**Background**
A contractor scans vegetable and cereal crops for farms, plant by plant, and needs a self-driving field robot that carries a camera boom. People on foot now do this work; tractors press the soil too hard. The contractor's workshop has hand tools, a jack and a trailer.

**Goals**
- Hold two cameras, 1.5 kg each with housing, looking straight down, 3.4 m apart on a boom spanning 4.7 m. Lenses at least 1.4 m above ground, and adjustable at least 250 mm lower for short crops.
- See the crop before the wheels reach it: cameras at least 1.1 m ahead of the front axle.
- Drive at 1.3 m/s, climb 8 degrees on firm soil, and keep all wheels loaded with one on a 50 mm ridge.
- Turn on the spot and travel sideways at the headland.
- Work four hours per charge at 650 W average.
- After a drive or steering failure, be running again within an hour, repaired in the field by two people.

**Constraints**
- Wheel tracks 1.0 m apart. Driving straight, it passes over a crop bed 550 mm wide and 700 mm tall without touching it.
- At most 300 kg. Made ready for the road, it fits a trailer bed 1.6 m by 3.5 m.
- 48 V supply, to suit the contractor's chargers.
- Rain, dust and mud, 0 to 35 °C.
- Emergency stop to ISO 13850, on the machine and by radio. It must hold itself on the slope without power.
- It carries a satellite antenna with a 5/8-11 UNC thread, under open sky.
- Ten robots a year. A middle-priced machine: cost matters, but less than lost field days.
- The maker is a small machine builder with ordinary metalworking, and suppliers for castings, mouldings, sheet work, printing, springs, electronics and coatings.

**Design reasoning**

**What the field asks of the machine**

1. **Loads.** I design for 250 kg. Rolling resistance on firm soil is about a tenth of the weight, so an 8 degree climb needs 250 × 9.81 × (sin 8° + 0.1) = 587 N. The boom hangs far forward and puts about 65% of the weight on the front, or 800 N per front wheel. The hard cases are a front tyre sliding sideways with 800 N at the ground, and a 3 g jolt on the boom.

**Where the cameras hang**

2. **Boom ahead, on a long arm.** A boom over the body would photograph crop beside the wheels. Here its axis is 1,275 mm ahead of the front axle, and the lenses 1,346 mm. The price is the front-heavy stance. The 27 kg battery therefore sits as far back as the cross tube behind it allows.

3. **Lattice wings.** Each has three 20 × 2 tubes, 75 mm apart, laced with 9 mm rod. In a 3 g jolt, wing and camera give about 175 N m at the root: 175 / 0.075 = 2.3 kN in a 113 mm² chord, or 20 MPa. A camera's weight bends the wing 0.8 mm where it hangs. A 75 × 2 square tube would weigh about the same, be stiffer and need less welding, but would turn a flat 75 mm face to the wind. I accept the welding. The three chords also stop a clamped camera from turning.

4. **Tower in steps.** Two rows of holes at 30 mm pitch set the height. Ten steps down lower the cameras 300 mm and leave the tower's foot at 710 mm.

5. **Arm of two 8 mm plates.** Tower, wings, cameras and the plates that join them to the arm weigh about 24 kg, or 706 N at 3 g. If the four 60 mm chords carried that by bending alone, over 1,328 mm of open window, each would see 706 / 4 × 664 = 117 N m, or 24 MPa. The rod bracing only adds stiffness.

**Four wheels that each turn and drive**

6. **Steered pods.** Skid steering would tear up the headland. Each wheel instead turns 165 degrees either way about an axis through the tyre's middle. Turning a standing tyre takes up to 800 N × 0.037 m = 30 N m. A 24 N m geared servo through a 22 to 32 tooth belt gives 32 N m after losses.

7. **Motor above the crop's mud, chain in the leg.** A gearless hub motor would itself have to give 38 N m, down in the dirt. A 4 N m motor level with the pod's decks drives a belt (18 to 72 teeth), then a chain (11 to 29): 10.55 to 1. At 90% efficiency that is 38 N m per wheel, and 4 × 38 / 0.225 = 675 N of push. At 700 rpm the robot does 1.56 m/s. The motor's 8 N m spring brake holds 84 N m at the wheel; the slope needs 19.

8. **Kingpin, leg and bearings.** The slide stresses the kingpin most at its upper bearing, where it is 30 mm thick and about 710 mm up: 800 × 0.71 = 568 N m. With its 14.5 mm bore that is 227 MPa, about a third of the yield of hardened 42CrMo4. That leaves out the sharp shoulder above the bearing: it needs a radius, and its fatigue has to be worked out. The 110 × 60 × 4 leg sees about 534 N m at its top weld, or 20 MPa. The outer 6005 axle bearing sees 5.1 kN in the slide, against a static rating near 6.5 kN.

9. **A pod comes off whole.** One nut and one plug hold it. With the chassis jacked up, the kingpin has to drop 119 mm to leave the upright.

**Keeping four tyres down**

10. **Springs at each corner.** A rigid frame would lift a wheel on a ridge. A rocking axle would not, but it would pass every knock to the boom. Two parallel links, a push rod, a rocker and a damper give 40 mm up and 30 mm down. The springs are 38 N/mm in front and 12 behind; the damper moves 0.62 mm per mm of wheel, so the wheels feel 15 and 4.6 N/mm. One wheel on a 50 mm ridge shifts 50 / (2/15 + 2/4.6) = 88 N, less than the 135 N or so that each rear spring gives at its wheel.

11. **Links and forks take the twist.** The sideways slide acts about 860 mm below the links and twists each by about 350 N m. Each link is milled from solid 6061, with eyes that fill its fork. The chassis fork is closed to a box by two plates and a web. In 4 mm, with 4 mm welds, I estimate 90 MPa at the welds, and welded 6061 yields at about 110. A broken fork would drop a corner of the machine, so I allow 110 / 1.5 = 73 MPa. Plates, web and welds are therefore 6 mm: 90 × 4 / 6 = 60 MPa, for 0.7 kg more. This is still the tightest place in the frame, and needs a load test. Repeated slides can crack a weld far below its yield, so its life under them must be calculated too.

**Chassis, power and stopping**

12. **Plates on four cross tubes.** Laser-cut 6 mm plates slide over 50 × 5 tubes and are welded. The bay between them, with a foam gasket under its roof, keeps battery and power board dry.

13. **Energy.** 3,170 Wh / 650 W = 4.9 hours. Drives are limited to 4 × 8.5 = 34 A, under a 40 A breaker.

14. **Stop circuit.** Two mushroom buttons and a radio receiver open a safety relay. It drops two contactors in series and the line that feeds the brakes and the drives' enable inputs. Computers stay on. The buttons stand 1.13 m up, on an ear of each side rail, and look out over the enclosures. On the roof they would be about 0.6 m in from the machine's edge, which is a long reach.

15. **Heat.** The 50 W vision computer sits in a sealed box. An aluminium bar leads its heat to a 0.7 K/W sink: 35 K over the air at the sink, less what the side rail takes. On a 35 °C day that is 70 °C; the computer's limit must be asked of its maker.

16. **Cables.** Power and bus run down the hollow kingpin to a slip ring, since 330 degrees of swing would wring the wires. Each camera has one network lead, which also powers it, wound round its wing. Enclosure leads hang in drip loops.

**Making ten a year**

- Plates in 6061-T6: laser-cut, with holes drilled, tapped or reamed afterwards where they need it. No press tools, and the holes for the cross tubes line up the chassis plates for welding.
- Roof and leg haunch: folded 5052.
- Links, uprights, rockers, axle blocks, mast foot: milled. Shafts and bearing housings: turned, with bearing seats held close.
- Covers and camera housings: printed PA12. At 80 or fewer of a kind a year, a mould would not pay.
- Lacing and arm bracing: bent from soft 6061-T4 rod.
- Bought: motors, belts, chain, sprockets, bearings, dampers, tyres, split rims, enclosures, switchgear, cameras, computers.

**Assembly and service**

1. Weld chassis, legs, arm, tower and wings; then bond the threaded plugs into the rungs.
2. Build each pod on the bench: housing and kingpin, drive, leg, chain, board box, steering, covers, wheel.
3. Pin links, uprights, rockers and dampers to the chassis. Lift in the pods.
4. Fit electrics and battery, then enclosures, arm, roof and mast.
5. Bolt on tower and wings, clamp the cameras, plug their leads.
6. Zero the steering; test the stop circuit.

Slots at both motors tighten the belts, and a sliding idler takes up the chain. The battery lifts out by its handles once the roof is off, its two leads are unplugged and the four screws under the floor are out.

**Check against the brief**

- Boom 4.7 m; cameras 3.43 m apart, on clamps that slide: met.
- Lenses 1,582 mm up, about 1,475 with the front at full bump and the rear at full droop; 300 mm of lowering: met.
- Cameras 1.35 m ahead: met.
- Speed 1.56 m/s on the level, and 675 N against 587 up to 1.3 m/s: met by calculation; soft soil to be tested.
- 50 mm ridge: met by calculation.
- Turning on the spot and sideways: angles met, 165 degrees against 90. Torque isn't shown: 32 N m is too close to the estimated 30, so turn a loaded tyre first, and gear the belt lower if it sticks. The steering has no brake, so without power only its gearing holds the angle; if that creeps on the slope, a brake must be added.
- Four hours at 650 W from 48 V: met when new, using 82% of the battery. Aged to 80%, it gives 2,536 Wh against 2,600: missed, so it must be larger or be replaced sooner. Its capacity at 0 °C is still to be confirmed.
- Crop bed: 642 mm between the pods, 778 mm under the body and 738 at full bump: met, but only driving straight and with the tower raised. Ten steps down, its foot would dip into a 700 mm crop on every bump.
- Mass about 250 kg: met; to be weighed.
- Trailer: 1,384 × 3,087 mm with the wings unbolted: met.
- Holding on the slope: met, with 84 N m at each braked wheel against 19.
- Emergency stop: reach met, with the buttons 1.13 m up (ISO 13850: 0.6 to 1.7 m) and at most 717 - 508 = 209 mm in from the machine's edge; the circuit is to be tested, and its performance level, at least c, to be calculated.
- Antenna: thread met. Open sky met: the antenna stands 1,865 mm up, and the tower ends at 1,857. With a mast 0.4 m shorter, the tower would hide about 10 degrees of sky ahead. The price is sway: a 3 g jolt sideways puts 23 N m on the mast's foot, against 10. A printed foot would see about 45 MPa, near its strength; the milled 6061 one stays under a quarter of its yield.
- Weather and heat: to be tested.
- Repair within an hour: to be tested.
- Cost: not costed.

**To do next**

Load a chassis fork as the sideways slide does, with 800 N at the ground. The robot can't be released before that is done and the fatigue of fork and kingpin is settled.

design.py (build123d, millimetres) builds the pieces and their assembly, and ends with product, the parts list, where each made piece names the folder of its shop programs. Its other words: bodies: what moves as one, the first standing still; joins: how the copies of a body hold; joints: a tree, each at 0 in the pose drawn; stops: copies that meet at the end of a range; loops: pins that close a linkage; couples: gears, screws, belts and cables; rolls: how it runs on the floor; springs: their two ends; order: each copy with the way it comes from, and how far; show: about six seconds of the product at work; along: threaded on before the wire is fixed; yearly: how many are made in a year; spec: the ratings, loads, sizes and flows of such a product; drives: what moves each axis; tools: tool points with their payload; harnesses: wires and cables with their ends, holds and runs, cut to length; tolerances: datums, sizes and fits that matter, by piece. Part 1 of 5:

FILE: design.py
"""Field scanning robot: four steered and driven wheel pods under a sprung chassis, with a camera boom ahead. Forward is -y."""
import math
from contextlib import contextmanager
from functools import partial

from build123d import *


# ---- Stance
TRACK, WHEELBASE = 1000, 1450
TYRE_D, TYRE_W, KNOB_ROWS, KNOB_H = 450, 104, 44, 5
BEAD_D, RIM_D, RIM_W, RIM_T, RIM_EYE, RIM_PCD = 254, 290, 62, 3, 186, 212
AXLE_Z, VALVE_AT = TYRE_D / 2, 22.5
STEER_RANGE = 165

# ---- Pod: x outward from the steering axis, y toward the robot's middle, z from the floor
POD_Z, POD_H = 657, 134  # middle and height of the room between the decks
POD_LO, POD_HI = POD_Z - POD_H / 2, POD_Z + POD_H / 2
LOWER_DECK_T, UPPER_DECK_T = 10, 8
DECK_UNDER, DECK_OVER = POD_LO - LOWER_DECK_T, POD_HI + UPPER_DECK_T
DECK_FRONT, DECK_STEP, DECK_BACK = -100, 100, 195
COVER_WALL, COVER_CORNER = 3, 20
TOP_W, TOP_H, TOP_FRONT, TOP_SEAM, TOP_BACK = 100, 55, -195, 55, 298
TOP_SCREWS, TOP_SINK, TOP_THROAT = (-170, -110, 100, 165), 3, 47
SUMP_W, SUMP_H = 90, 85
SUMP_SCREWS, SUMP_SINK, SUMP_LAP = (-72, 165), 28, 6
LEAD_HOLES = [(-15, 130), (-28, 80)]  # glands in the deck, for the leads to the board box's upper and lower inlet

HOUSING_D, HOUSING_WAIST, HOUSING_PILOT, HOUSING_PCD, HOUSING_FLANGE = 90, 66, 60, 76, 18
TAPER_BORE, TAPER_D, TAPER_T, TAPER_SEAT = 30, 55, 17, 44  # bearings 32006, seated this far from the middle
KINGPIN_FOOT, KINGPIN_TOP, KINGPIN_D, KINGPIN_COLLAR, KINGPIN_BORE = 547, 896, 35, 42, 14.5
FOOT_THREAD, HEAD_THREAD, KINGPIN_TAP, RELIEF = (20, 33), 28, 12, 4  # M30 x 1.5, M24 x 1.5 and M16 x 1.5
KINGPIN_NUT, KINGPIN_WASHER = 24, (25, 44, 4)  # its 36 mm socket, 50 across, passes between the upright's cheeks
STEER_BELT = dict(pitch=8, teeth=90, large=32, small=22, width=30)  # HTD 720-8M-30
STEER_PULLEY_Z, STEER_PULLEY_L, STEER_SHAFT = 741, 35, 19
GEARBOX_L, GEARBOX_W, GEARBOX_H = 110, 86, 38
GEARBOX_HOLES = (74, 46)  # across and along the pod, so that a driver passes the belt
STEER_MOTOR_W, STEER_MOTOR_L = 70, 80
ENCODER_Z, ENCODER_SEAT, READER_Y, READER_HOLES = 557, 25, 48, 20
SLIP_ARM, SLIP_POST = 50, 35
STEM_D, STEM_L, STEM_SCREW, STEM_ROOM = 18, 10, 5, 40  # the slip ring's spigot, its set screw and the room for its plug

PLATE_X, PLATE_T, PLATE_NOSE, PLATE_SCREWS = -102, 10, -210, (-90, 88)  # the drive plate's outer face
CASE_W, CASE_LID_T, CASE_SEAL_D = 52, 4, 40
CASE_X = PLATE_X - PLATE_T
CASE_SCREWS = [(-203, 0), (-75, 59), (-75, -59), (92, 38), (92, -38)]
MOTOR_W, MOTOR_FLANGE, MOTOR_STACK, MOTOR_HOLES, MOTOR_PILOT, MOTOR_SHAFT = 92, 24, 136, 69.6, 73, 14  # NEMA 34 face
BRAKE_L, RELEASE_WELL, RELEASE_WING = 30, (44, 8), (36, 6)
DRIVE_BELT = dict(pitch=5, teeth=110, large=72, small=18, width=25)  # HTD 550-5M-25
PULLEY_FACE, MOTOR_HUB = DRIVE_BELT["width"] + 5, (20, 6)
CHAIN = dict(pitch=9.525, teeth=112, large=29, small=11, idler=15)  # 06B-1
CHAIN_X, ROLLER_D, TOOTH_W, CHAIN_H, CHAIN_SLACK = -85, 6.35, 5.2, 8.2, 0.5
CHAIN_WINDOW = (24, 80)  # in the leg's flange
COUNTER_D, COUNTER_X, COUNTER_HUB, PINION_L = 15, -94, 38, 25
COUNTER_BEARING_D, COUNTER_BEARING_W = 35, 11  # 6202
CARTRIDGE_D, CARTRIDGE_L, CARTRIDGE_PCD, CARTRIDGE_FLANGE = 44, 28, 58, 4
SHIM_RING, SEAL_COLLAR = (COUNTER_D, 21, 1), (30, 10)  # on either side of the large pulley
DRIVE_BELT_X = COUNTER_X - CARTRIDGE_L - SHIM_RING[2] - PULLEY_FACE / 2
IDLER_Z, IDLER_BORE, IDLER_W, IDLER_TENON, IDLER_SLOT = 115, 12, 10, (17, 12, 3.5), 61  # the chain's idler, above the axle
IDLER_PLATE, IDLER_PLATE_SHIFT = (90, 24, 3), 10  # it covers the slot over 24 of the idler's travel
HOOD_W, HOOD_L, HOOD_HOLES = 53, 80, (96, 60)  # guards the chain's pinion
END_WASHERS = {"Shaft end washer": (5, 22, 3), "Axle end washer": (8, 34, 5), "Large washer M8": (8, 24, 2)}  # screw, diameter, thickness

LEG_X, LEG_W, LEG_L, LEG_WALL, LEG_FOOT = -98, 60, 110, 4, 65
LEG_FLANGE_T, LEG_SCREWS = 10, [(x, y) for x in (-150, -64) for y in (-68, 68)]
LEG_TOP = DECK_UNDER - LEG_FLANGE_T
LEG_DOWELS, PLATE_DOWELS = [(-125, y) for y in (-70, 70)], [(PLATE_X - PLATE_T / 2, y) for y in (-60, 60)]
HAUNCH_W, HAUNCH_H, HAUNCH_L, SHEET_T, SHEET_R = 38, 72, 106, 3, 4
LEG_WINDOW, LEG_LID_T, LEG_LID_HOLES = 97, 6, (80, 100)
BLOCK_H, BLOCK_T, BLOCK_L, BLOCK_BOSS, BLOCK_PILOT, BLOCK_HOLES = 104, 30, 62, 62, 56, 56
AXLE_D, AXLE_TAIL, AXLE_BEARINGS, AXLE_HUB_AT, SPROCKET_L = 25, 20, (-3.5, 42), 64, 30  # from the leg's outer face
SPROCKET_FACE = CHAIN_X + TOOTH_W / 2 - LEG_X - LEG_W / 2
SPROCKET_END, SPROCKET_KEY = SPROCKET_FACE - SPROCKET_L, SPROCKET_FACE - 14.1
AXLE_BEARING_D, AXLE_BEARING_W = 47, 12  # 6005
HUB_D, HUB_L, HUB_FLANGE_D, HUB_FLANGE_T, HUB_PCD, SPIDER_T = 44, 29, 76, 7, 62, 12

BOX_X, BOX_Y, BOX_L, BOX_DEPTH, BOX_FLOOR, BOX_LID_T = 48, 55, 280, 38, 5, 4
BOX_POCKET, BOX_SEAL, SEAL_CORD, SEAL_GROOVE = (252, 108, 10), (260, 116, 14), 2, (2.5, 1.55)
BOX_LID_SCREWS = [(x, y) for x in (-118, 0, 118) for y in (-63, 63)]
BOX_SCREWS = (-131, 131)
POD_PLUGS = {"J1": -37, "J2": 0, "J3": 0, "J4": 37}  # supply, wheel drive, steering drive, encoder
BOX_GLANDS = [(-115 if plug == "J2" else 115, y) for plug, y in POD_PLUGS.items()]
BOARD_T, POD_BOARD, POD_BOARD_HOLES, POD_BOARD_LIFT = 1.6, (90, 106), (52, 80), 5

# ---- Suspension: (y, z) in the pod's directions
FORK_GAP, CHEEK_T, PIVOT_D, PIN_D, END_PLAY = 58, 6, 12, 8, 0.8
UPRIGHT_Z, UPRIGHT_H, UPRIGHT_FRONT, UPRIGHT_BACK = 795, 70, -90, 40
UPRIGHT_SCREWS = [(y, z) for y in (-75, -40) for z in (14, 35, 56)] + [(28, z) for z in (14, 56)]
UPRIGHT_DOWELS = [(y, 35) for y in (-57.5, 28)]
LINK_L, LINK_DROOP, LINK_SPACING, LINK_EYE, LINK_H, LINK_W, LINK_ROD_AT = 212, 19, 80, 36, 24, 50, 50
LINK_WINDOWS, LINK_WINDOW_D = (104, 138, 172), 22
KNUCKLE = (65, 820)
ROCKER_AT, ROCKER_PUSH, ROCKER_TOP, DAMPER_FOOT = (265, 1060), (165, 1070), (265, 1165), (470, 1070)
ROCKER_W, CLEVIS_W, CLEVIS_FLOOR, CLEVIS_REACH, ROD_END_W, ROD_END_NECK = 25, 12.4, 54, 26, 12, 28
DAMPER_OUT, DAMPER_IN, BUMP_STOP = 18, 26, (24, 20)  # stroke from the ride height; the bump stop takes the last 10 of it
SPRING_D, SPRING_L, SPRING_SEAT = 50, 130, 50
FRONT_SPRING, REAR_SPRING = dict(wire=7, coils=8, free=150), dict(wire=5, coils=6, free=149)

# ---- Chassis
BODY_W, BODY_L, BODY_LO, BODY_HI, BULKHEAD_Y = 378, 880, 780, 1090, 432
BULKHEAD_T, FLOOR_T, FLOOR_Z = 5, 4, 790
CABLE_WINDOWS = {"Upper edge trim": ((0, 74), (290, 40, 15)), "Lower edge trim": ((0, -74), (300, 40, 15))}  # in the front bulkhead
DRAINS = [(0, y) for y in (-405, 405)]
CROSS_Z, CROSS_Y, CROSS_D, CROSS_WALL = 925, (245, 335), 50, 5
RAIL_X = TRACK / 2 - FORK_GAP / 2  # the side rail's outer face
RAIL_LO, RAIL_HI, CHEEK_START = 860, 1000, 180
FORK_PLATE_Y, FORK_PLATE_Z, FORK_WEB_Y = 310, (869, 958), 422  # two plates and a web close each fork to a box, which drains at its inner end
FORK_PLATE_L, FORK_PLATE_T = 240, 6
GUARD_Y, GUARD_Z, GUARD_OUT, GUARD_D, GUARD_WALL = (192, 425), (880, 980), 24, 32, 2
BRIDGE_Y, BRIDGE = (332, 388), (40, 15)
ROOF_Z, ROOF_T, ROOF_R, ROOF_SKIRT, ROOF_FRONT, ROOF_SCREWS, ROOF_SCREW_Z = 1100, 3, 4, 42, -362, (-310, 40, 390), 1070
VISOR_FRONT, VISOR_W = -455, 376  # the roof runs on past the bulkhead, between the arm's sides
ROOF_GASKET = (BODY_W - 4, 2 * BULKHEAD_Y + 6, 12, 10)  # outside, width and thickness; squeezed to 7
SIDE_GLANDS = {"front pod": (-160, 830), "rear pod": (-110, 830), "radio": (-335, 865), "supply": (-290, 865), "bus": (-245, 865), "network": (-60, 865),
               "reset": (-312, 825), "chopper": (-15, 830), "stop": (-100, 1040)}
RAIL_TIES, TIE_SPAN = [(345, 978), (285, 978)], 16  # pairs of holes for cable ties
SIDE_TIES, TIE_MOUNT_H = {"battery": (-230, 1010, -1), "antenna": (-28, 985, 1), "feed": (90, 930, 1)}, 6  # y, z, inside or outside

# ---- Arm, tower and boom
ARM_T, ARM_ROOT, ARM_NOSE, ARM_CHORD = 8, -368, -1810, 60
ARM_BOLTS = [(-400, z) for z in (815, 895, 985, 1065)]
RUNG_FIRST, RUNG_PITCH, RUNG_COUNT = -570, 210, 6
UPPER_Z, UPPER_RISE, LOWER_Z, LOWER_RISE = 1097, 6.5, 816, 14  # height of the first rungs, and the chords' slopes in degrees
RUNG_D, RUNG_WALL, PLUG_D, PLUG_COLLAR, PLUG_L, PLUG_THREAD = 22, 1.5, 30, 10, 34, 26
ARM_BRACE_X, ARM_BRACE_D, ARM_BRACE_R = 90, 6, 15
RUNG_WASHER = (10.5, 30, 2.5)
NOSE_T, NOSE_W, NOSE_LO, NOSE_HI = 6, 430, 1060, 1290
MOUNT_T, MOUNT_W, MOUNT_LO, MOUNT_HI = 6, 384, 935, 1395
MOUNT_Z, MOUNT_SINK = 1160, 13.44  # the centre bolt; it is countersunk, so that the tower passes it at every height
MOUNT_BOLTS = [(x, z) for x in (-178, 178) for z in (-85, 45)]
STAY_X, STAY_TOP, STAY_FOOT, STAY_W, STAY_T = 186, (-1795, 1370), (-1480, 1212), 18, 6
TOWER_W, TOWER_Z, TOWER_H, TOWER_T, TOWER_BACK_T, TOWER_FOOT = 336, 1010, 845, 6, 4, 70
TOWER_Y = ARM_NOSE - NOSE_T - MOUNT_T
HEAD, HEAD_R = (178, 710), 137  # forward of the tower's back and above its foot
TOWER_RUNGS = [(75, 104), (160, 342), (244, 578)]
TOWER_WINDOW = [(56, 150, 8), (212, 560, 22), (56, 560, 22)]
ROW_X, ROW_PITCH, ROW_FIRST, ROW_COUNT, ROW_BOLTS = 115, 30, 30, 27, (0, 3, 7, 11)
ROOT_D, ROOT_T, ROOT_PCD = 200, 8, 160
SPAN, TRUSS_SIDE, CHORD_D, CHORD_WALL, TIP_T = 4700, 75, 20, 2, 4
TRUSS_R = TRUSS_SIDE / math.sqrt(3)
WING_X = TOWER_W / 2 + ROOT_T
WING_L = SPAN / 2 - TIP_T - WING_X
LACE_D, LACE_R, LACE_STEP, LACE_COUNT = 9, 25, 89, 24
GUSSET_L, GUSSET_H, GUSSET_T = 320, 40, 4
BOOM_Y, BOOM_Z = TOWER_Y - HEAD[0], TOWER_Z + HEAD[1]
CAMERA_X, CAMERA_W, CAMERA_AHEAD, CAMERA_LO, CAMERA_EAR = 1715, 80, 71, -83, 60
CAMERA_BODY, CAMERA_H, CAMERA_SCREWS, CAMERA_FACE_HOLES = 50, 54, (-70, -36), 40
CAMERA_TOP, CAMERA_WALL, CAMERA_CORNER, CAMERA_BAND = 36, 4, 8, (2, 10)
HATCH_BACK, HATCH_SEAM, HATCH_SCREW = 46, 5, 14
LEAD_START, LEAD_PITCH, LEAD_TURNS = 540, 205, 5
CLAMP_SCREWS = [(h, s) for h in (-54, 54) for s in (-28, 28)]

# ---- Mast and electrics
MAST_Y, MAST_W, MAST_WALL, MAST_TOP, MAST_FOOT_W, MAST_FOOT_H, MAST_FOOT_HOLES = -75, 40, 2, 1840, 150, 32, 120
ROOF_WASHER = (6, 11, 1)  # seals each of the foot's bolts under the roof
COLLAR_W, COLLAR_LO, COLLAR_HI, ANTENNA_Z, ANTENNA_D = 54, 1785, 1850, 1865, 170
CABINET_Z, CABINET_L, CABINET_H, CABINET_FEET, CABINET_DEPTH, CABINET_LID, CABINET_WALL = 915, 270, 300, 18, 158, 36, 4
CABINET_BOLTS = [(y, z) for y in (-100, 100) for z in (-35, 65)]
CABINET_GLANDS, CABINET_GLAND_OUT, CABINET_LID_HOLES = (-90, -30, 30, 90), 62, (278, 248)
CABINET_HOLES = [*[(y, CABINET_GLAND_OUT) for y in CABINET_GLANDS], (0, 120)]  # the last takes the reset lead or a vent
RIGHT_VENT = (60, CABINET_HOLES[-1][1])  # beside the reset lead
RESET_AT, RESET_DEPTH = (-10, 30), 26  # on the right lid, reached from outside the wheels' track
UNIT_BACK, UNIT_LO = 32, -70  # the units in the enclosures
UNITS = {"Vision computer": (0, 0, 230, 110, 80), "Router": (-35, 150, 100, 44, 40), "Navigation computer": (-30, 0, 170, 110, 60), "Receiver": (90, 0, 56, 80, 50)}  # y, rise, width, height, depth
HEAT_BRIDGE, HEAT_SCREWS, HEAT_SINK, SINK_BASE, FIN_PITCH = (60, 140, UNIT_BACK - 2), (30, 96), (150, 160, 40), 6, 16  # up, along, out
BRIDGE_GASKET = (HEAT_BRIDGE[0] + 26, HEAT_BRIDGE[1] + 26, 12, 12)  # squeezed to 8
CHOPPER = (76, 300, 60)
RADIO, RADIO_AT, WHIP_L = (175, 90, 52), (8, -70), 195
BATTERY, BATTERY_Y, BATTERY_HOLES = (340, 195, 280), 118, (280, 150)  # as far back as it goes, against the boom's weight
GUIDE, GUIDE_X, GUIDE_PLAY, HANDLE_X = (12, 50), 100, 0.5, 105
CHARGE_AT, CHARGE_D, CHARGE_DEPTH, CHARGE_HOLES = (100, 1000), 24, 30, 32  # in the rear bulkhead
POWER_BOARD, POWER_BOARD_HOLES, POWER_BOARD_Y, POWER_BOARD_LIFT = (150, 110), (134, 96), -135, 10
FEED_PLUG_Y, BUS_PLUG_X = 25, -38
DIN_Z, DIN_L, DIN_HOLES, DIN_H, DIN_DEPTH = 910, 330, (-150, 0, 150), 90, 75  # 35 mm top-hat rail, EN 60715
SWITCHGEAR = {"Breaker": (130, 54), "Contactor 1": (72, 45), "Contactor 2": (20, 45), "Safety relay": (-48, 70), "Converter": (-122, 60)}  # x, width
SWITCH_BOX, SWITCH_BOX_POSTS, SWITCH_BOX_GAP, SWITCH_LID_T = (360, 230, 97), (340, 130), 2, 6  # a clear box round the switchgear
SWITCH_GASKET = (*SWITCH_BOX[:2], 12, 3)
ISOLATOR_AT, ISOLATOR_W, ISOLATOR_HOLES, ISOLATOR_BLOCK = (45, 1058), 60, 46, (34, 40)
STOP_AT, STOP_DEPTH = (40, 1130), 36  # y, z; on an ear of each side rail, above the enclosure

# ---- Standard parts
PITCH = {3: 0.5, 4: 0.7, 5: 0.8, 6: 1, 8: 1.25, 10: 1.5, 16: 1.5}
CLEAR = {3: 3.4, 4: 4.5, 5: 5.5, 6: 6.6, 8: 9, 10: 11}
CAP_HEAD = {3: (5.5, 2.5), 4: (7, 3), 5: (8.5, 4), 6: (10, 5), 8: (13, 6), 10: (16, 8), 12: (18, 6)}  # diameter, key
BUTTON_HEAD = {4: (7.6, 2.2, 2.5), 5: (9.5, 2.75, 3), 6: (10.5, 3.3, 4), 8: (14, 4.4, 5), 10: (17.5, 5.5, 6)}  # diameter, height, key
LOCK_NUT = {5: (8, 4.7, 6.2), 6: (10, 5.2, 7), 8: (13, 6.8, 9.2), 10: (16, 8.4, 11.4), 24: (36, 15, 24)}  # across flats, hexagon, height
KEY = {14: (5, 5, 3), 15: (5, 5, 3), 19: (6, 6, 3.5), 20: (6, 6, 3.5), 25: (8, 7, 4), 35: (10, 8, 5)}  # DIN 6885: width, height, depth in the shaft
KEY_L, LONG_KEY = {14: 22, 15: 22, 19: 28, 20: 28, 25: 22, 35: 28}, 36
DOWEL_D, DOWEL_L = 6, 16
GLAND_L, SOCKET_L, WASHER_T = 25, 18, 1.6
FIT = 0.02  # off the shaft, where a hub slides on
PRESS = 0.012  # on a journal, and off a bore or keyseat, where a ring or key is pressed
SNUG = 0.005  # off the bore for a ball bearing's outer ring, which a shoulder locates
FLOAT = 0.2  # a bearing pair's spacer is this much longer than the housing's shoulders are apart, so that the end screw never loads the balls

X, Y, Z = Vector(1, 0, 0), Vector(0, 1, 0), Vector(0, 0, 1)
BASE = (Align.CENTER, Align.CENTER, Align.MIN)
HANG = (Align.CENTER, Align.CENTER, Align.MAX)


# ---- Sizes that follow from those
def polar(r, angle, centre=(0, 0)):
    return centre[0] + r * math.cos(math.radians(angle)), centre[1] + r * math.sin(math.radians(angle))


def heading(a, b):
    return math.degrees(math.atan2(b[1] - a[1], b[0] - a[0]))


def ring_of(pcd, count, first=0):
    return [polar(pcd / 2, first + 360 * k / count) for k in range(count)]


def corners_of(w, h=None, centre=(0, 0)):
    return [(centre[0] + i * w / 2, centre[1] + j * (h or w) / 2) for i in (-1, 1) for j in (-1, 1)]


def centres(pitch, teeth, large, small, **_):
    """The distance between the wheels of a belt."""
    straight, step = pitch * (teeth - (large + small) / 2), pitch * (large - small) / (2 * math.pi)
    return round((straight + math.sqrt(straight ** 2 - 8 * step ** 2)) / 4, 1)


def upper_chord(y):
    return UPPER_Z + (RUNG_FIRST - y) * math.tan(math.radians(UPPER_RISE))


def lower_chord(y):
    return LOWER_Z + (RUNG_FIRST - y) * math.tan(math.radians(LOWER_RISE))


MOTOR_Y, GEARBOX_Y = -centres(**DRIVE_BELT), centres(**STEER_BELT)
UPPER_KNUCKLE = (KNUCKLE[0], KNUCKLE[1] + LINK_SPACING)
LOWER_PIVOT, UPPER_PIVOT = polar(LINK_L, LINK_DROOP, KNUCKLE), polar(LINK_L, LINK_DROOP, UPPER_KNUCKLE)
ROD_FOOT = polar(LINK_ROD_AT, LINK_DROOP, UPPER_KNUCKLE)
ROD_L, DAMPER_L, STAY_L = math.dist(ROD_FOOT, ROCKER_PUSH), math.dist(DAMPER_FOOT, ROCKER_TOP), math.dist(STAY_TOP, STAY_FOOT)
ROCKER_AXIS = 135  # the line between the rocker's arms
ROCKER_ARMS = [polar(math.dist(ROCKER_AT, p), heading(ROCKER_AT, p) - ROCKER_AXIS) for p in (ROCKER_TOP, ROCKER_PUSH)]
RUNG_Y = [RUNG_FIRST - k * RUNG_PITCH for k in range(RUNG_COUNT)]
UPPER_RUNGS, LOWER_RUNGS = [(y, upper_chord(y)) for y in RUNG_Y], [(y, lower_chord(y)) for y in RUNG_Y]
CHORDS = ring_of(2 * TRUSS_R, 3, 60)  # upper front, rear, lower front
ROOT_RUNGS, ROOT_BOLTS = ring_of(ROOT_PCD, 3, 90), ring_of(ROOT_PCD, 3, 30) + ring_of(ROOT_PCD, 3)
BODY_INSIDE = BODY_W - 2 * CHEEK_T


def damper_stroke(lift):
    """How far the damper is pressed in when the links rise by that angle."""
    foot = polar(LINK_ROD_AT - LINK_L, LINK_DROOP - lift, UPPER_PIVOT)
    arm, reach = math.dist(ROCKER_AT, ROCKER_PUSH), math.dist(ROCKER_AT, foot)
    push = heading(ROCKER_AT, foot) - math.degrees(math.acos((arm ** 2 + reach ** 2 - ROD_L ** 2) / (2 * arm * reach)))
    top = polar(math.dist(ROCKER_AT, ROCKER_TOP), heading(ROCKER_AT, ROCKER_TOP) + push - heading(ROCKER_AT, ROCKER_PUSH), ROCKER_AT)
    return DAMPER_L - math.dist(DAMPER_FOOT, top)


LIFT_RANGE = [min((k / 100 for k in range(-1000, 2000)), key=lambda lift: abs(damper_stroke(lift) - end)) for end in (-DAMPER_OUT, DAMPER_IN)]


# ---- Features
def outline(*points):
    """A flat outline; a third number rounds that corner."""
    with BuildSketch() as sketch:
        add(Face(Wire.make_polygon([p[:2] for p in points])))
        for p in points:
            if len(p) > 2:
                fillet(sketch.vertices().sort_by_distance((*p[:2], 0))[0], p[2])
    return sketch.sketch


def half_section(*points):
    """Half the section of a round piece, as (diameter, z); a third number chamfers that corner."""
    corners = [Vector(p[0] / 2, 0, p[1]) for p in points]
    path = []
    for k, (p, corner) in enumerate(zip(points, corners)):
        path += [corner + (corners[n % len(corners)] - corner).normalized() * p[2] for n in (k - 1, k + 1)] if len(p) > 2 else [corner]
    return Face(Wire.make_polygon(path))


def pierce(d, points):
    with Locations(*points):
        Circle(d / 2, mode=Mode.SUBTRACT)


def drill(d, depth, way, points):
    with Locations(*[Plane(p, z_dir=way).location for p in points]):
        Cylinder(d / 2, depth, align=BASE, mode=Mode.SUBTRACT)


def tap(d, depth, way, points):
    """Blind threads, drilled three pitches deeper."""
    core, floor = round(d - PITCH[d], 1), depth + 3 * PITCH[d]
    hole = Solid.revolve(half_section((0, 0), (d, 0), (d, depth), (core, depth), (core, floor), (0, floor + 0.3 * core)), 360, Axis.Z)
    add([Plane(p, z_dir=way).location * hole for p in points], mode=Mode.SUBTRACT)


def ream(d, depth, way, points):
    """Blind holes for dowels; the reamer stops just short of the drill's cone."""
    pilot, floor = d - 0.3, depth + 0.5
    hole = Solid.revolve(half_section((0, 0), (d, 0), (d, depth), (pilot, depth), (pilot, floor), (0, floor + 0.3 * pilot)), 360, Axis.Z)
    add([Plane(p, z_dir=way).location * hole for p in points], mode=Mode.SUBTRACT)


def keyseat(shaft, z, length=None):
    width, _, depth = KEY[shaft]
    with BuildSketch(Plane((shaft / 2 - depth, 0, z), x_dir=Z, z_dir=X)) as seat:
        SlotOverall(length or KEY_L[shaft], width - PRESS)
    extrude(seat.sketch, amount=depth, mode=Mode.SUBTRACT)


def keyed_bore(shaft):
    width, height, depth = KEY[shaft]
    with BuildSketch() as bore:
        Circle(shaft / 2)
        Rectangle(shaft / 2 + height - depth + 0.3, width + FIT, align=(Align.MIN, Align.CENTER))
    extrude(bore.sketch, amount=100, both=True, mode=Mode.SUBTRACT)


def block(size, centre, mode=Mode.ADD):
    with Locations(centre):
        Box(*size, mode=mode)


def boss(d, height, way, points):
    with Locations(*[Plane(p, z_dir=way).location for p in points]):
        Cylinder(d / 2, height, align=BASE)


def hexagon(across, z, height, mode=Mode.ADD):
    with BuildSketch(Plane.XY.offset(z)) as sketch:
        RegularPolygon(across / 2, 6, major_radius=False)
    extrude(sketch.sketch, amount=height, mode=mode)


def cover_plan(start, end, width, inset=0, cut=(True, True)):
    """A cover seen from above, with its corners cut off at either end."""
    a, b, w = start + inset * cut[0], end - inset * cut[1], width / 2 - inset
    c = COVER_CORNER - 0.6 * inset
    first = [(a + c, w), (a, w - c), (a, c - w), (a + c, -w)] if cut[0] else [(a, w), (a, -w)]
    last = [(b - c, -w), (b, c - w), (b, w - c), (b - c, w)] if cut[1] else [(b, -w), (b, w)]
    return outline(*first, *last)


def shifted(points, origin):
    return [(p[0] - origin[0], p[1] - origin[1], *p[2:]) for p in points]


def make_tube(d, wall, length):
    with BuildPart() as tube:
        with BuildSketch():
            Circle(d / 2)
            Circle(d / 2 - wall, mode=Mode.SUBTRACT)
        extrude(amount=length)
    return tube.part


def make_sleeve(d, bore, length, edge=0.3):
    with BuildPart() as sleeve:
        revolve(half_section((bore, 0), (d, 0, edge), (d, length, edge), (bore, length)), Axis.Z)
    return sleeve.part


def make_gasket(length, height, width, thickness, holes=()):
    """A frame of closed-cell foam, as thick as it is cut."""
    with BuildPart() as gasket:
        with BuildSketch():
            RectangleRounded(length, height, 8)
            RectangleRounded(length - 2 * width, height - 2 * width, 2, mode=Mode.SUBTRACT)
            if holes:
                pierce(10, holes)
        extrude(amount=thickness)
    return gasket.part


def make_bent_rod(points, d, radius):
    with BuildPart() as rod:
        with BuildLine() as path:
            FilletPolyline(*points, radius=radius)
        with BuildSketch(Plane((*points[0], 0), x_dir=Z, z_dir=Vector(points[1]) - Vector(points[0]))):
            Circle(d / 2)
        sweep(path=path.wire())
    return rod.part


# ---- Steering
def make_kingpin():
    collar, shoulder = POD_Z + TAPER_SEAT + TAPER_T - KINGPIN_FOOT, STEER_PULLEY_Z - KINGPIN_FOOT
    top, journal, (start, end) = KINGPIN_TOP - KINGPIN_FOOT, KINGPIN_D - FIT, FOOT_THREAD
    neck, foot = top - HEAD_THREAD, ENCODER_SEAT - 2 * FIT
    seat, slide = TAPER_BORE + PRESS, TAPER_BORE - PRESS  # the upper cone is pressed on; the lower one slides, so that the nut can set the pair
    with BuildPart() as kingpin:
        revolve(half_section((STEM_D, STEM_ROOM), (STEM_D, 0, 0.5), (foot, 0, 0.5), (foot, start), (TAPER_BORE, start, 1), (TAPER_BORE, end), (27.6, end), (27.6, end + RELIEF),
                             (slide, end + RELIEF), (slide, collar - TAPER_T - 2), (seat, collar - TAPER_T), (seat, collar), (KINGPIN_COLLAR, collar, 0.5),
                             (KINGPIN_COLLAR, shoulder, 1), (journal, shoulder), (journal, neck - RELIEF, 1), (21.6, neck - RELIEF), (21.6, neck), (KINGPIN_NUT, neck),
                             (KINGPIN_NUT, top, 1), (KINGPIN_BORE, top), (KINGPIN_BORE, STEM_ROOM)), Axis.Z)
        drill(4, ENCODER_SEAT / 2, X, [(-ENCODER_SEAT / 2, 0, STEM_SCREW)])
        drill(16, KINGPIN_TAP, -Z, [(0, 0, top)])  # M16 x 1.5 for the pod's socket
        keyseat(KINGPIN_D, shoulder + STEER_PULLEY_L / 2)
        keyseat(KINGPIN_D, UPRIGHT_Z + UPRIGHT_H / 2 - KINGPIN_FOOT)
    return kingpin.part


def make_kingpin_housing():
    face, end = POD_H / 2, POD_H / 2 + 5
    half = [(HOUSING_WAIST, face - HOUSING_FLANGE), (HOUSING_D, face - HOUSING_FLANGE), (HOUSING_D, face, 0.5), (HOUSING_PILOT, face), (HOUSING_PILOT, end, 0.5),
            (TAPER_D - PRESS, end, 0.5), (TAPER_D - PRESS, TAPER_SEAT), (49, TAPER_SEAT)]
    with BuildPart() as housing:
        revolve(half_section(*half, *[(p[0], -p[1], *p[2:]) for p in half[::-1]]), Axis.Z)
        for side in (-1, 1):
            drill(6, HOUSING_FLANGE, Z * -side, [(*p, side * face) for p in ring_of(HOUSING_PCD, 4, 45)])
    return housing.part


def make_seal_sleeve():
    return make_sleeve(KINGPIN_COLLAR, TAPER_BORE + 0.1, 18, 1)


def make_kingpin_spacer():
    return make_sleeve(45, KINGPIN_D + 0.2, UPRIGHT_Z - STEER_PULLEY_Z - STEER_PULLEY_L)


# ---- Pod frame
def deck_holes():
    pierce(HOUSING_PILOT + 0.3, [(0, 0)])
    pierce(CLEAR[6], ring_of(HOUSING_PCD, 4, 45) + [(PLATE_X - PLATE_T / 2, y) for y in PLATE_SCREWS] + [(BOX_X + BOX_DEPTH / 2, BOX_Y + y) for y in BOX_SCREWS])


def make_lower_deck():
    inner, outer = CASE_X - CASE_W - CASE_LID_T, BOX_X + BOX_DEPTH
    with BuildPart() as deck:
        with BuildSketch():
            add(outline((inner, -82, 8), (CASE_X - 6, DECK_FRONT, 8), (outer, DECK_FRONT, 8), (outer, DECK_BACK, 4), (-SUMP_W / 2, DECK_BACK, 8),
                        (-SUMP_W / 2, DECK_STEP, 12), (CASE_X - 6, DECK_STEP, 8), (inner, 82, 8)))
            deck_holes()
            with Locations((CHAIN_X, 0)):
                RectangleRounded(22, 72, 5, mode=Mode.SUBTRACT)
            pierce(8, LEG_SCREWS)
            pierce(DOWEL_D, LEG_DOWELS + PLATE_DOWELS)
            pierce(16, LEAD_HOLES)  # M16 x 1.5
            pierce(5, [(0, y) for y in SUMP_SCREWS])
            pierce(4, [(0, -SLIP_ARM), (-READER_HOLES / 2, READER_Y), (READER_HOLES / 2, READER_Y)])
        extrude(amount=LOWER_DECK_T / 2, both=True)
    return deck.part


def make_upper_deck():
    inner, outer = CASE_X - 4, BOX_X + BOX_DEPTH
    with BuildPart() as deck:
        with BuildSketch():
            add(cover_plan(TOP_FRONT, TOP_BACK, TOP_W), rotation=90)
            add(outline((inner, DECK_FRONT, 6), (outer, DECK_FRONT, 8), (outer, DECK_BACK, 4), (0, DECK_BACK), (0, DECK_STEP), (inner, DECK_STEP, 6)))
            deck_holes()
            pierce(5, [(0, y) for y in TOP_SCREWS])
            with Locations((0, GEARBOX_Y)):  # slots tighten the belt
                SlotCenterToCenter(4, 50.4, rotation=90, mode=Mode.SUBTRACT)
                with Locations(*corners_of(*GEARBOX_HOLES)):
                    SlotCenterToCenter(4, CLEAR[6], rotation=90, mode=Mode.SUBTRACT)
        extrude(amount=UPPER_DECK_T / 2, both=True)
    return deck.part


def case_outline(inset=0):
    high, nose, back = POD_H / 2 - inset, PLATE_NOSE + inset, DECK_STEP - inset
    half = [(back, high, 8 - inset), (-110, high, 60), (nose, high - 10, 12 - inset)]
    return outline(*half, *[(y, -z, r) for y, z, r in half[::-1]])


def make_drive_plate():
    with BuildPart() as plate:
        with BuildSketch():
            add(case_outline())
            pierce(CARTRIDGE_D + 0.3, [(0, 0)])
            pierce(5, ring_of(CARTRIDGE_PCD, 4, 45) + CASE_SCREWS)
            pierce(4, corners_of(*HOOD_HOLES))
            with Locations((MOTOR_Y, 0)):  # slots tighten the belt
                SlotCenterToCenter(3, MOTOR_PILOT + 0.4, mode=Mode.SUBTRACT)
                with Locations(*corners_of(MOTOR_HOLES)):
                    SlotCenterToCenter(3, 7.2, mode=Mode.SUBTRACT)
        extrude(amount=PLATE_T / 2, both=True)
        for side in (-1, 1):
            tap(6, 15, Y * -side, [(y, side * POD_H / 2, 0) for y in PLATE_SCREWS])
        ream(DOWEL_D, DOWEL_L / 2 + 4, Y, [(y, -POD_H / 2, 0) for _, y in PLATE_DOWELS])
    return plate.part


def make_belt_case():
    with BuildPart() as case:
        with BuildSketch():
            add(case_outline(1))
            add(case_outline(1 + COVER_WALL), mode=Mode.SUBTRACT)
            with Locations(*CASE_SCREWS):
                Circle(5.5)
            pierce(5.8, CASE_SCREWS)
        extrude(amount=CASE_W / 2, both=True)
    return case.part


def make_belt_case_lid():
    with BuildPart() as lid:
        with BuildSketch():
            add(case_outline(1))
            pierce(CLEAR[5], CASE_SCREWS)
            pierce(CASE_SEAL_D, [(0, 0)])
        extrude(amount=CASE_LID_T / 2, both=True)
    return lid.part


def make_top_cover(start, end, cut):
    with BuildPart() as cover:
        extrude(cover_plan(start, end, TOP_W, cut=cut), amount=TOP_H)
        extrude(cover_plan(start, end, TOP_W, COVER_WALL, cut), amount=TOP_H - COVER_WALL, mode=Mode.SUBTRACT)
        screws = [(y, 0, 0) for y in TOP_SCREWS if start < y < end]
        boss(15, TOP_H, Z, screws)
        drill(5.8, TOP_H, Z, screws)
        drill(10.4, TOP_SINK, -Z, [(y, 0, TOP_H) for y, _, _ in screws])
        if start < 0:  # a throat lets it slide off the kingpin, and the other cover's tongue closes the throat
            block((TOP_SEAM, TOP_THROAT, COVER_WALL), (TOP_SEAM / 2, 0, TOP_H - COVER_WALL / 2), Mode.SUBTRACT)
        else:
            block((TOP_SEAM, TOP_THROAT - 0.8, COVER_WALL), (TOP_SEAM / 2 + 12, 0, TOP_H - COVER_WALL / 2))
        drill(TOP_THROAT, TOP_H, Z, [(0, 0, 0)])
    return cover.part


def make_kingpin_cover():
    return make_top_cover(TOP_FRONT, TOP_SEAM - 0.2, (True, False))


def make_pinion_cover():
    return make_top_cover(TOP_SEAM + 0.2, TOP_BACK, (False, True))


def make_sump_half(end, screw):
    """The halves lap at the kingpin, and slide off lengthwise over the tyre."""
    side = math.copysign(1, end)
    skin = COVER_WALL / 2 + 0.15 * side
    with BuildPart() as cover:
        extrude(cover_plan(DECK_FRONT, DECK_BACK, SUMP_W), amount=-SUMP_H)
        extrude(cover_plan(DECK_FRONT, DECK_BACK, SUMP_W, COVER_WALL), amount=COVER_WALL - SUMP_H, mode=Mode.SUBTRACT)
        split(bisect_by=Plane((-side * SUMP_LAP / 2, 0, 0), z_dir=X * side))
        with BuildSketch(Plane.YZ):
            if side > 0:
                Rectangle(2 * SUMP_W, 3 * SUMP_H)
            Rectangle(SUMP_W - 2 * skin, 2 * (SUMP_H - skin), mode=Mode.SUBTRACT if side > 0 else Mode.ADD)
        extrude(amount=SUMP_LAP / 2 + 0.4, both=True, mode=Mode.SUBTRACT)
        boss(16, SUMP_H, Z, [(screw, 0, -SUMP_H)])
        drill(5.8, SUMP_H, Z, [(screw, 0, -SUMP_H)])
        drill(11, SUMP_SINK, Z, [(screw, 0, -SUMP_H)])
        block((2 * COVER_WALL, 20, 4), (end, 0, COVER_WALL + 2 - SUMP_H), Mode.SUBTRACT)  # a drain that faces away from the tyre
    return cover.part


def make_slip_ring_cover():
    return make_sump_half(DECK_BACK, SUMP_SCREWS[1])


def make_slip_ring_cover_nose():
    return make_sump_half(DECK_FRONT, SUMP_SCREWS[0])


def make_board_box():
    """All its threads but those of the glands are blind."""
    with BuildPart() as box:
        with BuildSketch():
            RectangleRounded(BOX_L, POD_H, 4)
        extrude(amount=BOX_DEPTH)
        with BuildSketch(Plane.XY.offset(BOX_FLOOR)):
            RectangleRounded(*BOX_POCKET)
        extrude(amount=BOX_DEPTH, mode=Mode.SUBTRACT)
        (length, height, corner), (width, depth) = BOX_SEAL, SEAL_GROOVE
        with BuildSketch(Plane.XY.offset(BOX_DEPTH)):
            RectangleRounded(length + width, height + width, corner + width / 2)
            RectangleRounded(length - width, height - width, corner - width / 2, mode=Mode.SUBTRACT)
        extrude(amount=-depth, mode=Mode.SUBTRACT)
        posts = [(*p, BOX_FLOOR + POD_BOARD_LIFT) for p in corners_of(*POD_BOARD_HOLES)]
        boss(7, POD_BOARD_LIFT, -Z, posts)
        tap(3, 5.5, -Z, posts)
        drill(16, BOX_FLOOR, Z, [(*p, 0) for p in BOX_GLANDS])  # M16 x 1.5
        tap(4, 10, -Z, [(*p, BOX_DEPTH) for p in BOX_LID_SCREWS])
        for side in (-1, 1):
            tap(6, 14, Y * -side, [(x, side * POD_H / 2, BOX_DEPTH / 2) for x in BOX_SCREWS])
    return box.part


def make_board_box_lid():
    with BuildPart() as lid:
        with BuildSketch():
            RectangleRounded(BOX_L, POD_H + 4, 5)
            pierce(CLEAR[4], BOX_LID_SCREWS)
        extrude(amount=BOX_LID_T / 2, both=True)
    return lid.part


# ---- Countershaft; z runs inward from the first bearing
def make_countershaft_housing():
    """The web between the seats centres the spacer until the shaft goes in."""
    flange, seat = COUNTER_X - CASE_X, COUNTER_BEARING_D - SNUG
    back, first, second = flange + CARTRIDGE_FLANGE, COUNTER_BEARING_W, CARTRIDGE_L - COUNTER_BEARING_W - FLOAT
    with BuildPart() as housing:
        revolve(half_section((seat, 0, 0.5), (CARTRIDGE_D, 0, 0.5), (CARTRIDGE_D, flange), (70, flange, 0.5), (70, back, 0.5), (CARTRIDGE_D, back),
                             (CARTRIDGE_D, CARTRIDGE_L, 0.5), (seat, CARTRIDGE_L, 0.5), (seat, second), (30, second), (30, second - 1.5), (20.8, second - 1.5),
                             (20.8, first + 1.5), (30, first + 1.5), (30, first), (seat, first)), Axis.Z)
        drill(CLEAR[5], CARTRIDGE_FLANGE, Z, [(*p, flange) for p in ring_of(CARTRIDGE_PCD, 4, 45)])
    return housing.part


def make_countershaft():
    collar, pulley = COUNTER_X - CHAIN_X + TOOTH_W / 2, CARTRIDGE_L + SHIM_RING[2]
    start, end = collar - PINION_L + 0.5, pulley + COUNTER_HUB + SEAL_COLLAR[1] - 0.5
    with BuildPart() as shaft:
        revolve(half_section((0, start), (COUNTER_D - FIT, start, 0.5), (COUNTER_D - FIT, collar), (20, collar, 0.3), (20, 0, 0.3), (COUNTER_D + PRESS, 0),
                             (COUNTER_D + PRESS, CARTRIDGE_L), (COUNTER_D - FIT, pulley), (COUNTER_D - FIT, end, 1), (0, end)), Axis.Z)
        keyseat(COUNTER_D, collar - (PINION_L - 1) / 2)
        keyseat(COUNTER_D, pulley + COUNTER_HUB / 2, LONG_KEY)
        tap(5, 12, Z, [(0, 0, start)])
        tap(5, 12, -Z, [(0, 0, end)])
    return shaft.part


def make_countershaft_spacer():
    return make_sleeve(20, COUNTER_D + 0.2, CARTRIDGE_L - 2 * COUNTER_BEARING_W)


def make_seal_collar():
    return make_sleeve(SEAL_COLLAR[0], COUNTER_D, SEAL_COLLAR[1], 1)


def make_end_washer(name):
    screw, d, t = END_WASHERS[name]
    with BuildPart() as washer:
        with BuildSketch():
            Circle(d / 2)
            pierce(screw + 0.4, [(0, 0)])
        extrude(amount=t)
    return washer.part


def make_shaft_end_washer():
    return make_end_washer("Shaft end washer")


def make_axle_end_washer():
    return make_end_washer("Axle end washer")


def make_chain_guard():
    """One half; the one toward the robot's middle slides out between the decks when the chain is changed."""
    side, tab = HOOD_L / 2, HOOD_HOLES[0] / 2 + 7
    with BuildPart() as guard:
        extrude(outline((HOOD_W, 0.2), (HOOD_W, side, 8), (COVER_WALL, side, 1), (COVER_WALL, tab), (0, tab), (0, side - COVER_WALL), (HOOD_W - COVER_WALL, side - COVER_WALL, 5),
                        (HOOD_W - COVER_WALL, 0.2)), amount=POD_H / 2 - 1, both=True)
        drill(CLEAR[4], COVER_WALL, X, [(0, *p) for p in corners_of(*HOOD_HOLES)[2:]])
    return guard.part


# ---- Leg and wheel
def make_leg():
    with BuildPart() as leg:
        with BuildSketch(Plane.XY.offset(-LEG_FOOT)):
            Rectangle(LEG_W, LEG_L)
            Rectangle(LEG_W - 2 * LEG_WALL, LEG_L - 2 * LEG_WALL, mode=Mode.SUBTRACT)
        extrude(amount=LEG_FOOT + LEG_TOP - AXLE_Z)
        drill(LEG_WINDOW, LEG_WALL, X, [(-LEG_W / 2, 0, 0)])
        drill(4, LEG_WALL, X, [(-LEG_W / 2, *p) for p in corners_of(*LEG_LID_HOLES)])
        drill(BLOCK_PILOT, LEG_WALL, -X, [(LEG_W / 2, 0, 0)])
        drill(CLEAR[8], LEG_WALL, -X, [(LEG_W / 2, *p) for p in corners_of(BLOCK_HOLES)])
        with BuildSketch(Plane.YZ.offset(LEG_W / 2)), Locations((0, IDLER_Z)):
            SlotOverall(IDLER_SLOT, IDLER_TENON[1] + 0.3)
        extrude(amount=-LEG_WALL, mode=Mode.SUBTRACT)
    return leg.part


def make_leg_flange():
    with BuildPart() as flange:
        with BuildSketch():
            with Locations((-12, 0)):
                RectangleRounded(116, 160, 10)
            with Locations((CHAIN_X - LEG_X, 0)):
                RectangleRounded(*CHAIN_WINDOW, 5, mode=Mode.SUBTRACT)
            pierce(CLEAR[8], shifted(LEG_SCREWS, (LEG_X, 0)))
            pierce(DOWEL_D, shifted(LEG_DOWELS, (LEG_X, 0)))
        extrude(amount=LEG_FLANGE_T / 2, both=True)
    return flange.part


IDLER_WALL = LEG_X + LEG_W / 2 - LEG_WALL
IDLER_SEAT = IDLER_WALL - CHAIN_X - IDLER_W / 2


def make_idler_post():
    """z runs inward from the leg's wall, in whose slot the tenon slides."""
    length, width, depth = IDLER_TENON
    end = IDLER_SEAT + IDLER_W - 0.5
    with BuildPart() as post:
        revolve(half_section((0, 0), (30, 0), (30, 4, 0.5), (17, 4), (17, IDLER_SEAT), (IDLER_BORE - FIT, IDLER_SEAT), (IDLER_BORE - FIT, end, 0.5), (0, end)), Axis.Z)
        with BuildSketch():
            SlotOverall(length, width)
        extrude(amount=-depth)
        drill(8, end + depth, -Z, [(0, 0, end)])
    return post.part


def make_idler_plate():
    length, height, t = IDLER_PLATE
    with BuildPart() as plate:
        with BuildSketch():
            with Locations((-IDLER_PLATE_SHIFT, 0)):
                RectangleRounded(length, height, 4)
            pierce(8.4, [(0, 0)])
        extrude(amount=t / 2, both=True)
    return plate.part


def haunch_cheek():
    """The side of the haunch."""
    slope, low = math.hypot(HAUNCH_W, HAUNCH_H), SHEET_T + SHEET_R
    start, end = low * HAUNCH_H / HAUNCH_W, slope - low * HAUNCH_W / HAUNCH_H
    return [(start, 0), (end, 0), (end, low), (HAUNCH_H ** 2 / slope, HAUNCH_H * HAUNCH_W / slope), (start, low)]


def channel(width, height, t, r):
    """The section of a folded channel that lies on its back."""
    w = width / 2
    return outline((-w, height), (-w, 0, r + t), (w, 0, r + t), (w, height), (w - t, height), (w - t, t, r), (t - w, t, r), (t - w, height))


def make_leg_haunch():
    with BuildPart() as haunch:
        extrude(Plane.YZ * channel(HAUNCH_L, HAUNCH_W, SHEET_T, SHEET_R), amount=2 * HAUNCH_H)
        extrude(Plane.XZ * outline(*haunch_cheek()), amount=LEG_L, both=True, mode=Mode.INTERSECT)
    return haunch.part


def make_leg_lid():
    with BuildPart() as lid:
        with BuildSketch():
            RectangleRounded(LEG_L, 120, 5)
            pierce(CLEAR[4], corners_of(*LEG_LID_HOLES))
        extrude(amount=LEG_LID_T / 2, both=True)
    return lid.part


def make_leg_plug():
    inside = (LEG_W - 2 * LEG_WALL - 1, LEG_L - 2 * LEG_WALL - 1)
    with BuildPart() as plug:
        Box(LEG_W, LEG_L, COVER_WALL, align=HANG)
        Box(*inside, 10, align=BASE)
        Box(inside[0] - 2 * COVER_WALL, inside[1] - 2 * COVER_WALL, 10, align=BASE, mode=Mode.SUBTRACT)
        drill(4, COVER_WALL, -Z, [(0, 0, 0)])
    return plug.part


def make_axle_block():
    """The narrow bore between the seats centres the spacer until the axle goes in."""
    (inner, outer), seat = AXLE_BEARINGS, AXLE_BEARING_D - SNUG
    floor = inner + AXLE_BEARING_W + FLOAT
    with BuildPart() as housing:
        with BuildSketch():
            RectangleRounded(BLOCK_H, LEG_L, 6)
        extrude(amount=BLOCK_T)
        boss(BLOCK_BOSS, BLOCK_L, Z, [(0, 0, 0)])
        boss(BLOCK_PILOT - 0.1, -inner, -Z, [(0, 0, 0)])
        revolve(half_section((0, inner), (seat + 1, inner), (seat, inner + 0.5), (seat, floor), (41, floor), (41, floor + 2), (31, floor + 2), (31, outer - 2),
                             (41, outer - 2), (41, outer), (seat, outer), (seat, BLOCK_L - 0.5), (seat + 1, BLOCK_L), (0, BLOCK_L)), Axis.Z, mode=Mode.SUBTRACT)
        tap(8, 18, Z, [(*p, 0) for p in corners_of(BLOCK_HOLES)])
    return housing.part


def make_axle():
    start, step, collar, end = SPROCKET_END + 0.5, AXLE_BEARINGS[0] + 0.5, AXLE_BEARINGS[1] + AXLE_BEARING_W, AXLE_HUB_AT + HUB_L - 0.5
    with BuildPart() as axle:
        revolve(half_section((0, start), (AXLE_TAIL - FIT, start, 0.5), (AXLE_TAIL - FIT, step), (AXLE_D + PRESS, step, 1), (AXLE_D + PRESS, collar), (30, collar, 0.3),
                             (30, AXLE_HUB_AT, 1), (AXLE_D - FIT, AXLE_HUB_AT), (AXLE_D - FIT, end, 0.5), (0, end)), Axis.Z)
        keyseat(AXLE_TAIL, SPROCKET_KEY)
        keyseat(AXLE_D, AXLE_HUB_AT + HUB_L / 2)
        tap(8, 20, Z, [(0, 0, start)])
        tap(8, 20, -Z, [(0, 0, end)])
    return axle.part


def make_axle_spacer():
    return make_sleeve(30, AXLE_D + 0.2, AXLE_BEARINGS[1] - AXLE_BEARINGS[0] - AXLE_BEARING_W)


def make_sprocket_spacer():
    return make_sleeve(31, AXLE_TAIL + 0.2, AXLE_BEARINGS[0] - SPROCKET_FACE)

def make_wheel_hub():
    with BuildPart() as hub:
        revolve(half_section((AXLE_D, 0, 0.5), (HUB_FLANGE_D, 0, 0.5), (HUB_FLANGE_D, HUB_FLANGE_T, 0.5), (HUB_D, HUB_FLANGE_T), (HUB_D, HUB_L, 1), (AXLE_D, HUB_L)), Axis.Z)
        drill(6, HUB_FLANGE_T, Z, [(*p, 0) for p in ring_of(HUB_PCD, 4, 45)])
        keyed_bore(AXLE_D)
    return hub.part


def make_wheel_spider():
    with BuildPart() as spider:
        with BuildSketch():
            add(outline(*[p for a in range(45, 360, 90) for p in ((*polar(119, a - 6), 8), (*polar(119, a + 6), 8), (*polar(32, a + 45), 45))]))
            pierce(8, ring_of(RIM_PCD, 4, 45))
            pierce(CLEAR[6], ring_of(HUB_PCD, 4, 45))
            pierce(HUB_D + 0.3, [(0, 0)])
        extrude(amount=SPIDER_T / 2, both=True)
    return spider.part


# ---- Suspension
def make_upright():
    with BuildPart() as upright:
        with BuildSketch():
            add(outline((-UPRIGHT_BACK, -FORK_GAP / 2, 3), (-UPRIGHT_FRONT, -FORK_GAP / 2, 6), (-UPRIGHT_FRONT, FORK_GAP / 2, 6), (-UPRIGHT_BACK, FORK_GAP / 2, 3)))
        extrude(amount=UPRIGHT_H)
        keyed_bore(KINGPIN_D)
        for side in (-1, 1):
            tap(8, 16, Y * -side, [(-y, side * FORK_GAP / 2, z) for y, z in UPRIGHT_SCREWS])
        drill(DOWEL_D, FORK_GAP, Y, [(-y, -FORK_GAP / 2, z) for y, z in UPRIGHT_DOWELS])  # reamed right through, which sets the two cheeks in line
    return upright.part


def make_upright_cheek():
    back, top = KNUCKLE[0] + 22, UPPER_KNUCKLE[1] - UPRIGHT_Z + 22
    with BuildPart() as cheek:
        with BuildSketch():
            add(outline((UPRIGHT_FRONT, 0, 10), (back, 0, 20), (back, top, 20), (UPRIGHT_BACK, top, 30), (UPRIGHT_FRONT, 90, 20)))
            pierce(CLEAR[8], UPRIGHT_SCREWS)
            pierce(DOWEL_D, UPRIGHT_DOWELS)
            pierce(PIVOT_D, shifted([KNUCKLE, UPPER_KNUCKLE], (0, UPRIGHT_Z)))
        extrude(amount=CHEEK_T / 2, both=True)
    return cheek.part


def make_link():
    eyes = [(0, 0), (LINK_L, 0)]
    with BuildPart() as link:
        block((LINK_L, LINK_H, LINK_W), (LINK_L / 2, 0, 0))
        with Locations(*eyes):
            Cylinder(LINK_EYE / 2, LINK_W)
        fillet([e for e in link.edges().filter_by(Axis.Z) if abs(abs(e.center().Y) - LINK_H / 2) < 0.01], 12)
        with Locations(*eyes):
            Cylinder(14, FORK_GAP - END_PLAY - 2)
            Cylinder(7, FORK_GAP, mode=Mode.SUBTRACT)
        drill(PIN_D, LINK_W, Z, [(LINK_ROD_AT, 0, -LINK_W / 2)])
        with BuildSketch(Plane.XZ):
            with Locations((LINK_ROD_AT + 4, 0)):
                SlotOverall(48, CLEVIS_W)
            with Locations(*[(x, 0) for x in LINK_WINDOWS]):
                Circle(LINK_WINDOW_D / 2)
        extrude(amount=LINK_EYE, both=True, mode=Mode.SUBTRACT)
    return link.part


def make_rocker():
    with BuildPart() as rocker:
        with BuildSketch():
            add(outline((0, 0), *ROCKER_ARMS))
            offset(amount=14)
            pierce(14, [(0, 0)])
            pierce(PIN_D, ROCKER_ARMS)
            add(outline((13, 0, 7), (68, -54, 7), (70, 48, 7)), mode=Mode.SUBTRACT)
        extrude(amount=ROCKER_W / 2, both=True)
        with BuildSketch(Plane.YZ.offset(CLEVIS_FLOOR)):
            with Locations(*[(y, 0) for _, y in ROCKER_ARMS]):
                SlotCenterToCenter(2 * CLEVIS_REACH, CLEVIS_W)
        extrude(amount=CLEVIS_FLOOR, mode=Mode.SUBTRACT)
    return rocker.part


def make_push_rod():
    length = round(ROD_L - 2 * ROD_END_NECK)
    with BuildPart() as rod:
        revolve(half_section((0, -length / 2), (15, -length / 2, 1), (15, length / 2, 1), (0, length / 2)), Axis.Z)
        for side in (-1, 1):
            tap(8, 20, Z * -side, [(0, 0, side * length / 2)])
    return rod.part


def make_pivot_spacer():
    return make_sleeve(20, PIVOT_D + 0.2, (FORK_GAP - END_PLAY - ROCKER_W - 2) / 2)


# ---- Chassis: the plates that stand lengthwise have their origin at the cross tubes' height
CROSS_HOLES = [(side * y, 0) for side in (-1, 1) for y in CROSS_Y]
FORK_HOLES = [(WHEELBASE / 2 - y, z - CROSS_Z) for y, z in (LOWER_PIVOT, UPPER_PIVOT, ROCKER_AT, DAMPER_FOOT)]
FORK_EDGE = shifted([(484, RAIL_LO, 20), (484, 1082, 20), (440, 1082, 16), (414, RAIL_HI, 4), (306, RAIL_HI, 4), (274, 1092, 16), (236, 1092, 16), (204, RAIL_HI, 8)], (0, CROSS_Z))
STOP_EAR = shifted([(STOP_AT[0] + y, z, 12) for y, z in ((50, RAIL_HI), (30, STOP_AT[1] + 30), (-30, STOP_AT[1] + 30), (-50, RAIL_HI))], (0, CROSS_Z))


def make_side_rail():
    with BuildPart() as rail:
        with BuildSketch():
            add(outline(*FORK_EDGE, *STOP_EAR, *[(-y, z, r) for y, z, r in FORK_EDGE[::-1]]))
            pierce(22.4, shifted([STOP_AT], (0, CROSS_Z)))
            pierce(CROSS_D + 0.4, CROSS_HOLES)
            pierce(PIVOT_D, [(side * y, z) for side in (-1, 1) for y, z in FORK_HOLES])
            pierce(CLEAR[6], shifted(CABINET_BOLTS, (0, CROSS_Z - CABINET_Z)))
            pierce(CLEAR[6], [polar(TIE_SPAN / 2, a, (side * y, z - CROSS_Z)) for side in (-1, 1) for y, z in RAIL_TIES for a in (90, 270)])
            pierce(CLEAR[5], corners_of(*HEAT_SCREWS[::-1]))
        extrude(amount=CHEEK_T / 2, both=True)
    return rail.part


def make_corner_cheek():
    with BuildPart() as cheek:
        with BuildSketch():
            add(outline(*FORK_EDGE, (CHEEK_START, RAIL_HI - CROSS_Z, 4), (CHEEK_START, RAIL_LO - CROSS_Z, 4)))
            pierce(CROSS_D + 0.4, CROSS_HOLES[2:])
            pierce(PIVOT_D, FORK_HOLES)
        extrude(amount=CHEEK_T / 2, both=True)
    return cheek.part


def make_cross_tube():
    return make_tube(CROSS_D, CROSS_WALL, TRACK + FORK_GAP + 4 * CHEEK_T)


def make_guard_lug():
    high = (RAIL_HI - RAIL_LO) / 2
    with BuildPart() as lug:
        with BuildSketch():
            add(outline((0, -high), (GUARD_OUT + 21, -high, 18), (GUARD_OUT + 21, high, 18), (0, high)))
            pierce(7, [(GUARD_OUT, z - RAIL_LO - high) for z in GUARD_Z])  # vents the tubes
        extrude(amount=CHEEK_T / 2, both=True)
    return lug.part


def make_guard_tube():
    return make_tube(GUARD_D, GUARD_WALL, GUARD_Y[1] - GUARD_Y[0] - CHEEK_T)


def make_cheek_bridge():
    with BuildPart() as bridge:
        Box(*BRIDGE, FORK_GAP + CHEEK_T)
    return bridge.part


def make_fork_plate(length=FORK_PLATE_L):
    with BuildPart() as plate:
        with BuildSketch():
            Rectangle(length, FORK_GAP)
        extrude(amount=FORK_PLATE_T / 2, both=True)
    return plate.part


def make_fork_web():
    return make_fork_plate(FORK_PLATE_Z[1] - FORK_PLATE_Z[0] - FORK_PLATE_T)


def make_body_side():
    with BuildPart() as side:
        with BuildSketch():
            with Locations((0, (BODY_LO + BODY_HI) / 2 - CROSS_Z)):
                RectangleRounded(BODY_L, BODY_HI - BODY_LO, 6)
            pierce(CROSS_D + 0.4, CROSS_HOLES)
            pierce(CLEAR[10], shifted(ARM_BOLTS, (0, CROSS_Z)))
            pierce(16, shifted(SIDE_GLANDS.values(), (0, CROSS_Z)))  # M16 x 1.5
            pierce(6, [(y, ROOF_SCREW_Z - CROSS_Z) for y in ROOF_SCREWS])
        extrude(amount=CHEEK_T / 2, both=True)
    return side.part


def bulkhead_blank():
    with Locations((0, (FLOOR_Z + BODY_HI) / 2 - DIN_Z)):
        RectangleRounded(BODY_INSIDE, BODY_HI - FLOOR_Z, 4)


def make_front_bulkhead():
    with BuildPart() as bulkhead:
        with BuildSketch():
            bulkhead_blank()
            for centre, window in CABLE_WINDOWS.values():
                with Locations(centre):
                    RectangleRounded(*window, mode=Mode.SUBTRACT)
            pierce(5, [(x, 0) for x in DIN_HOLES])
            pierce(CLEAR[5], corners_of(*SWITCH_BOX_POSTS))
            with Locations((ISOLATOR_AT[0], ISOLATOR_AT[1] - DIN_Z)):
                RectangleRounded(ISOLATOR_BLOCK[0] + 1, ISOLATOR_BLOCK[0] + 1, 4, mode=Mode.SUBTRACT)
                pierce(CLEAR[5], corners_of(ISOLATOR_HOLES))
        extrude(amount=BULKHEAD_T / 2, both=True)
    return bulkhead.part
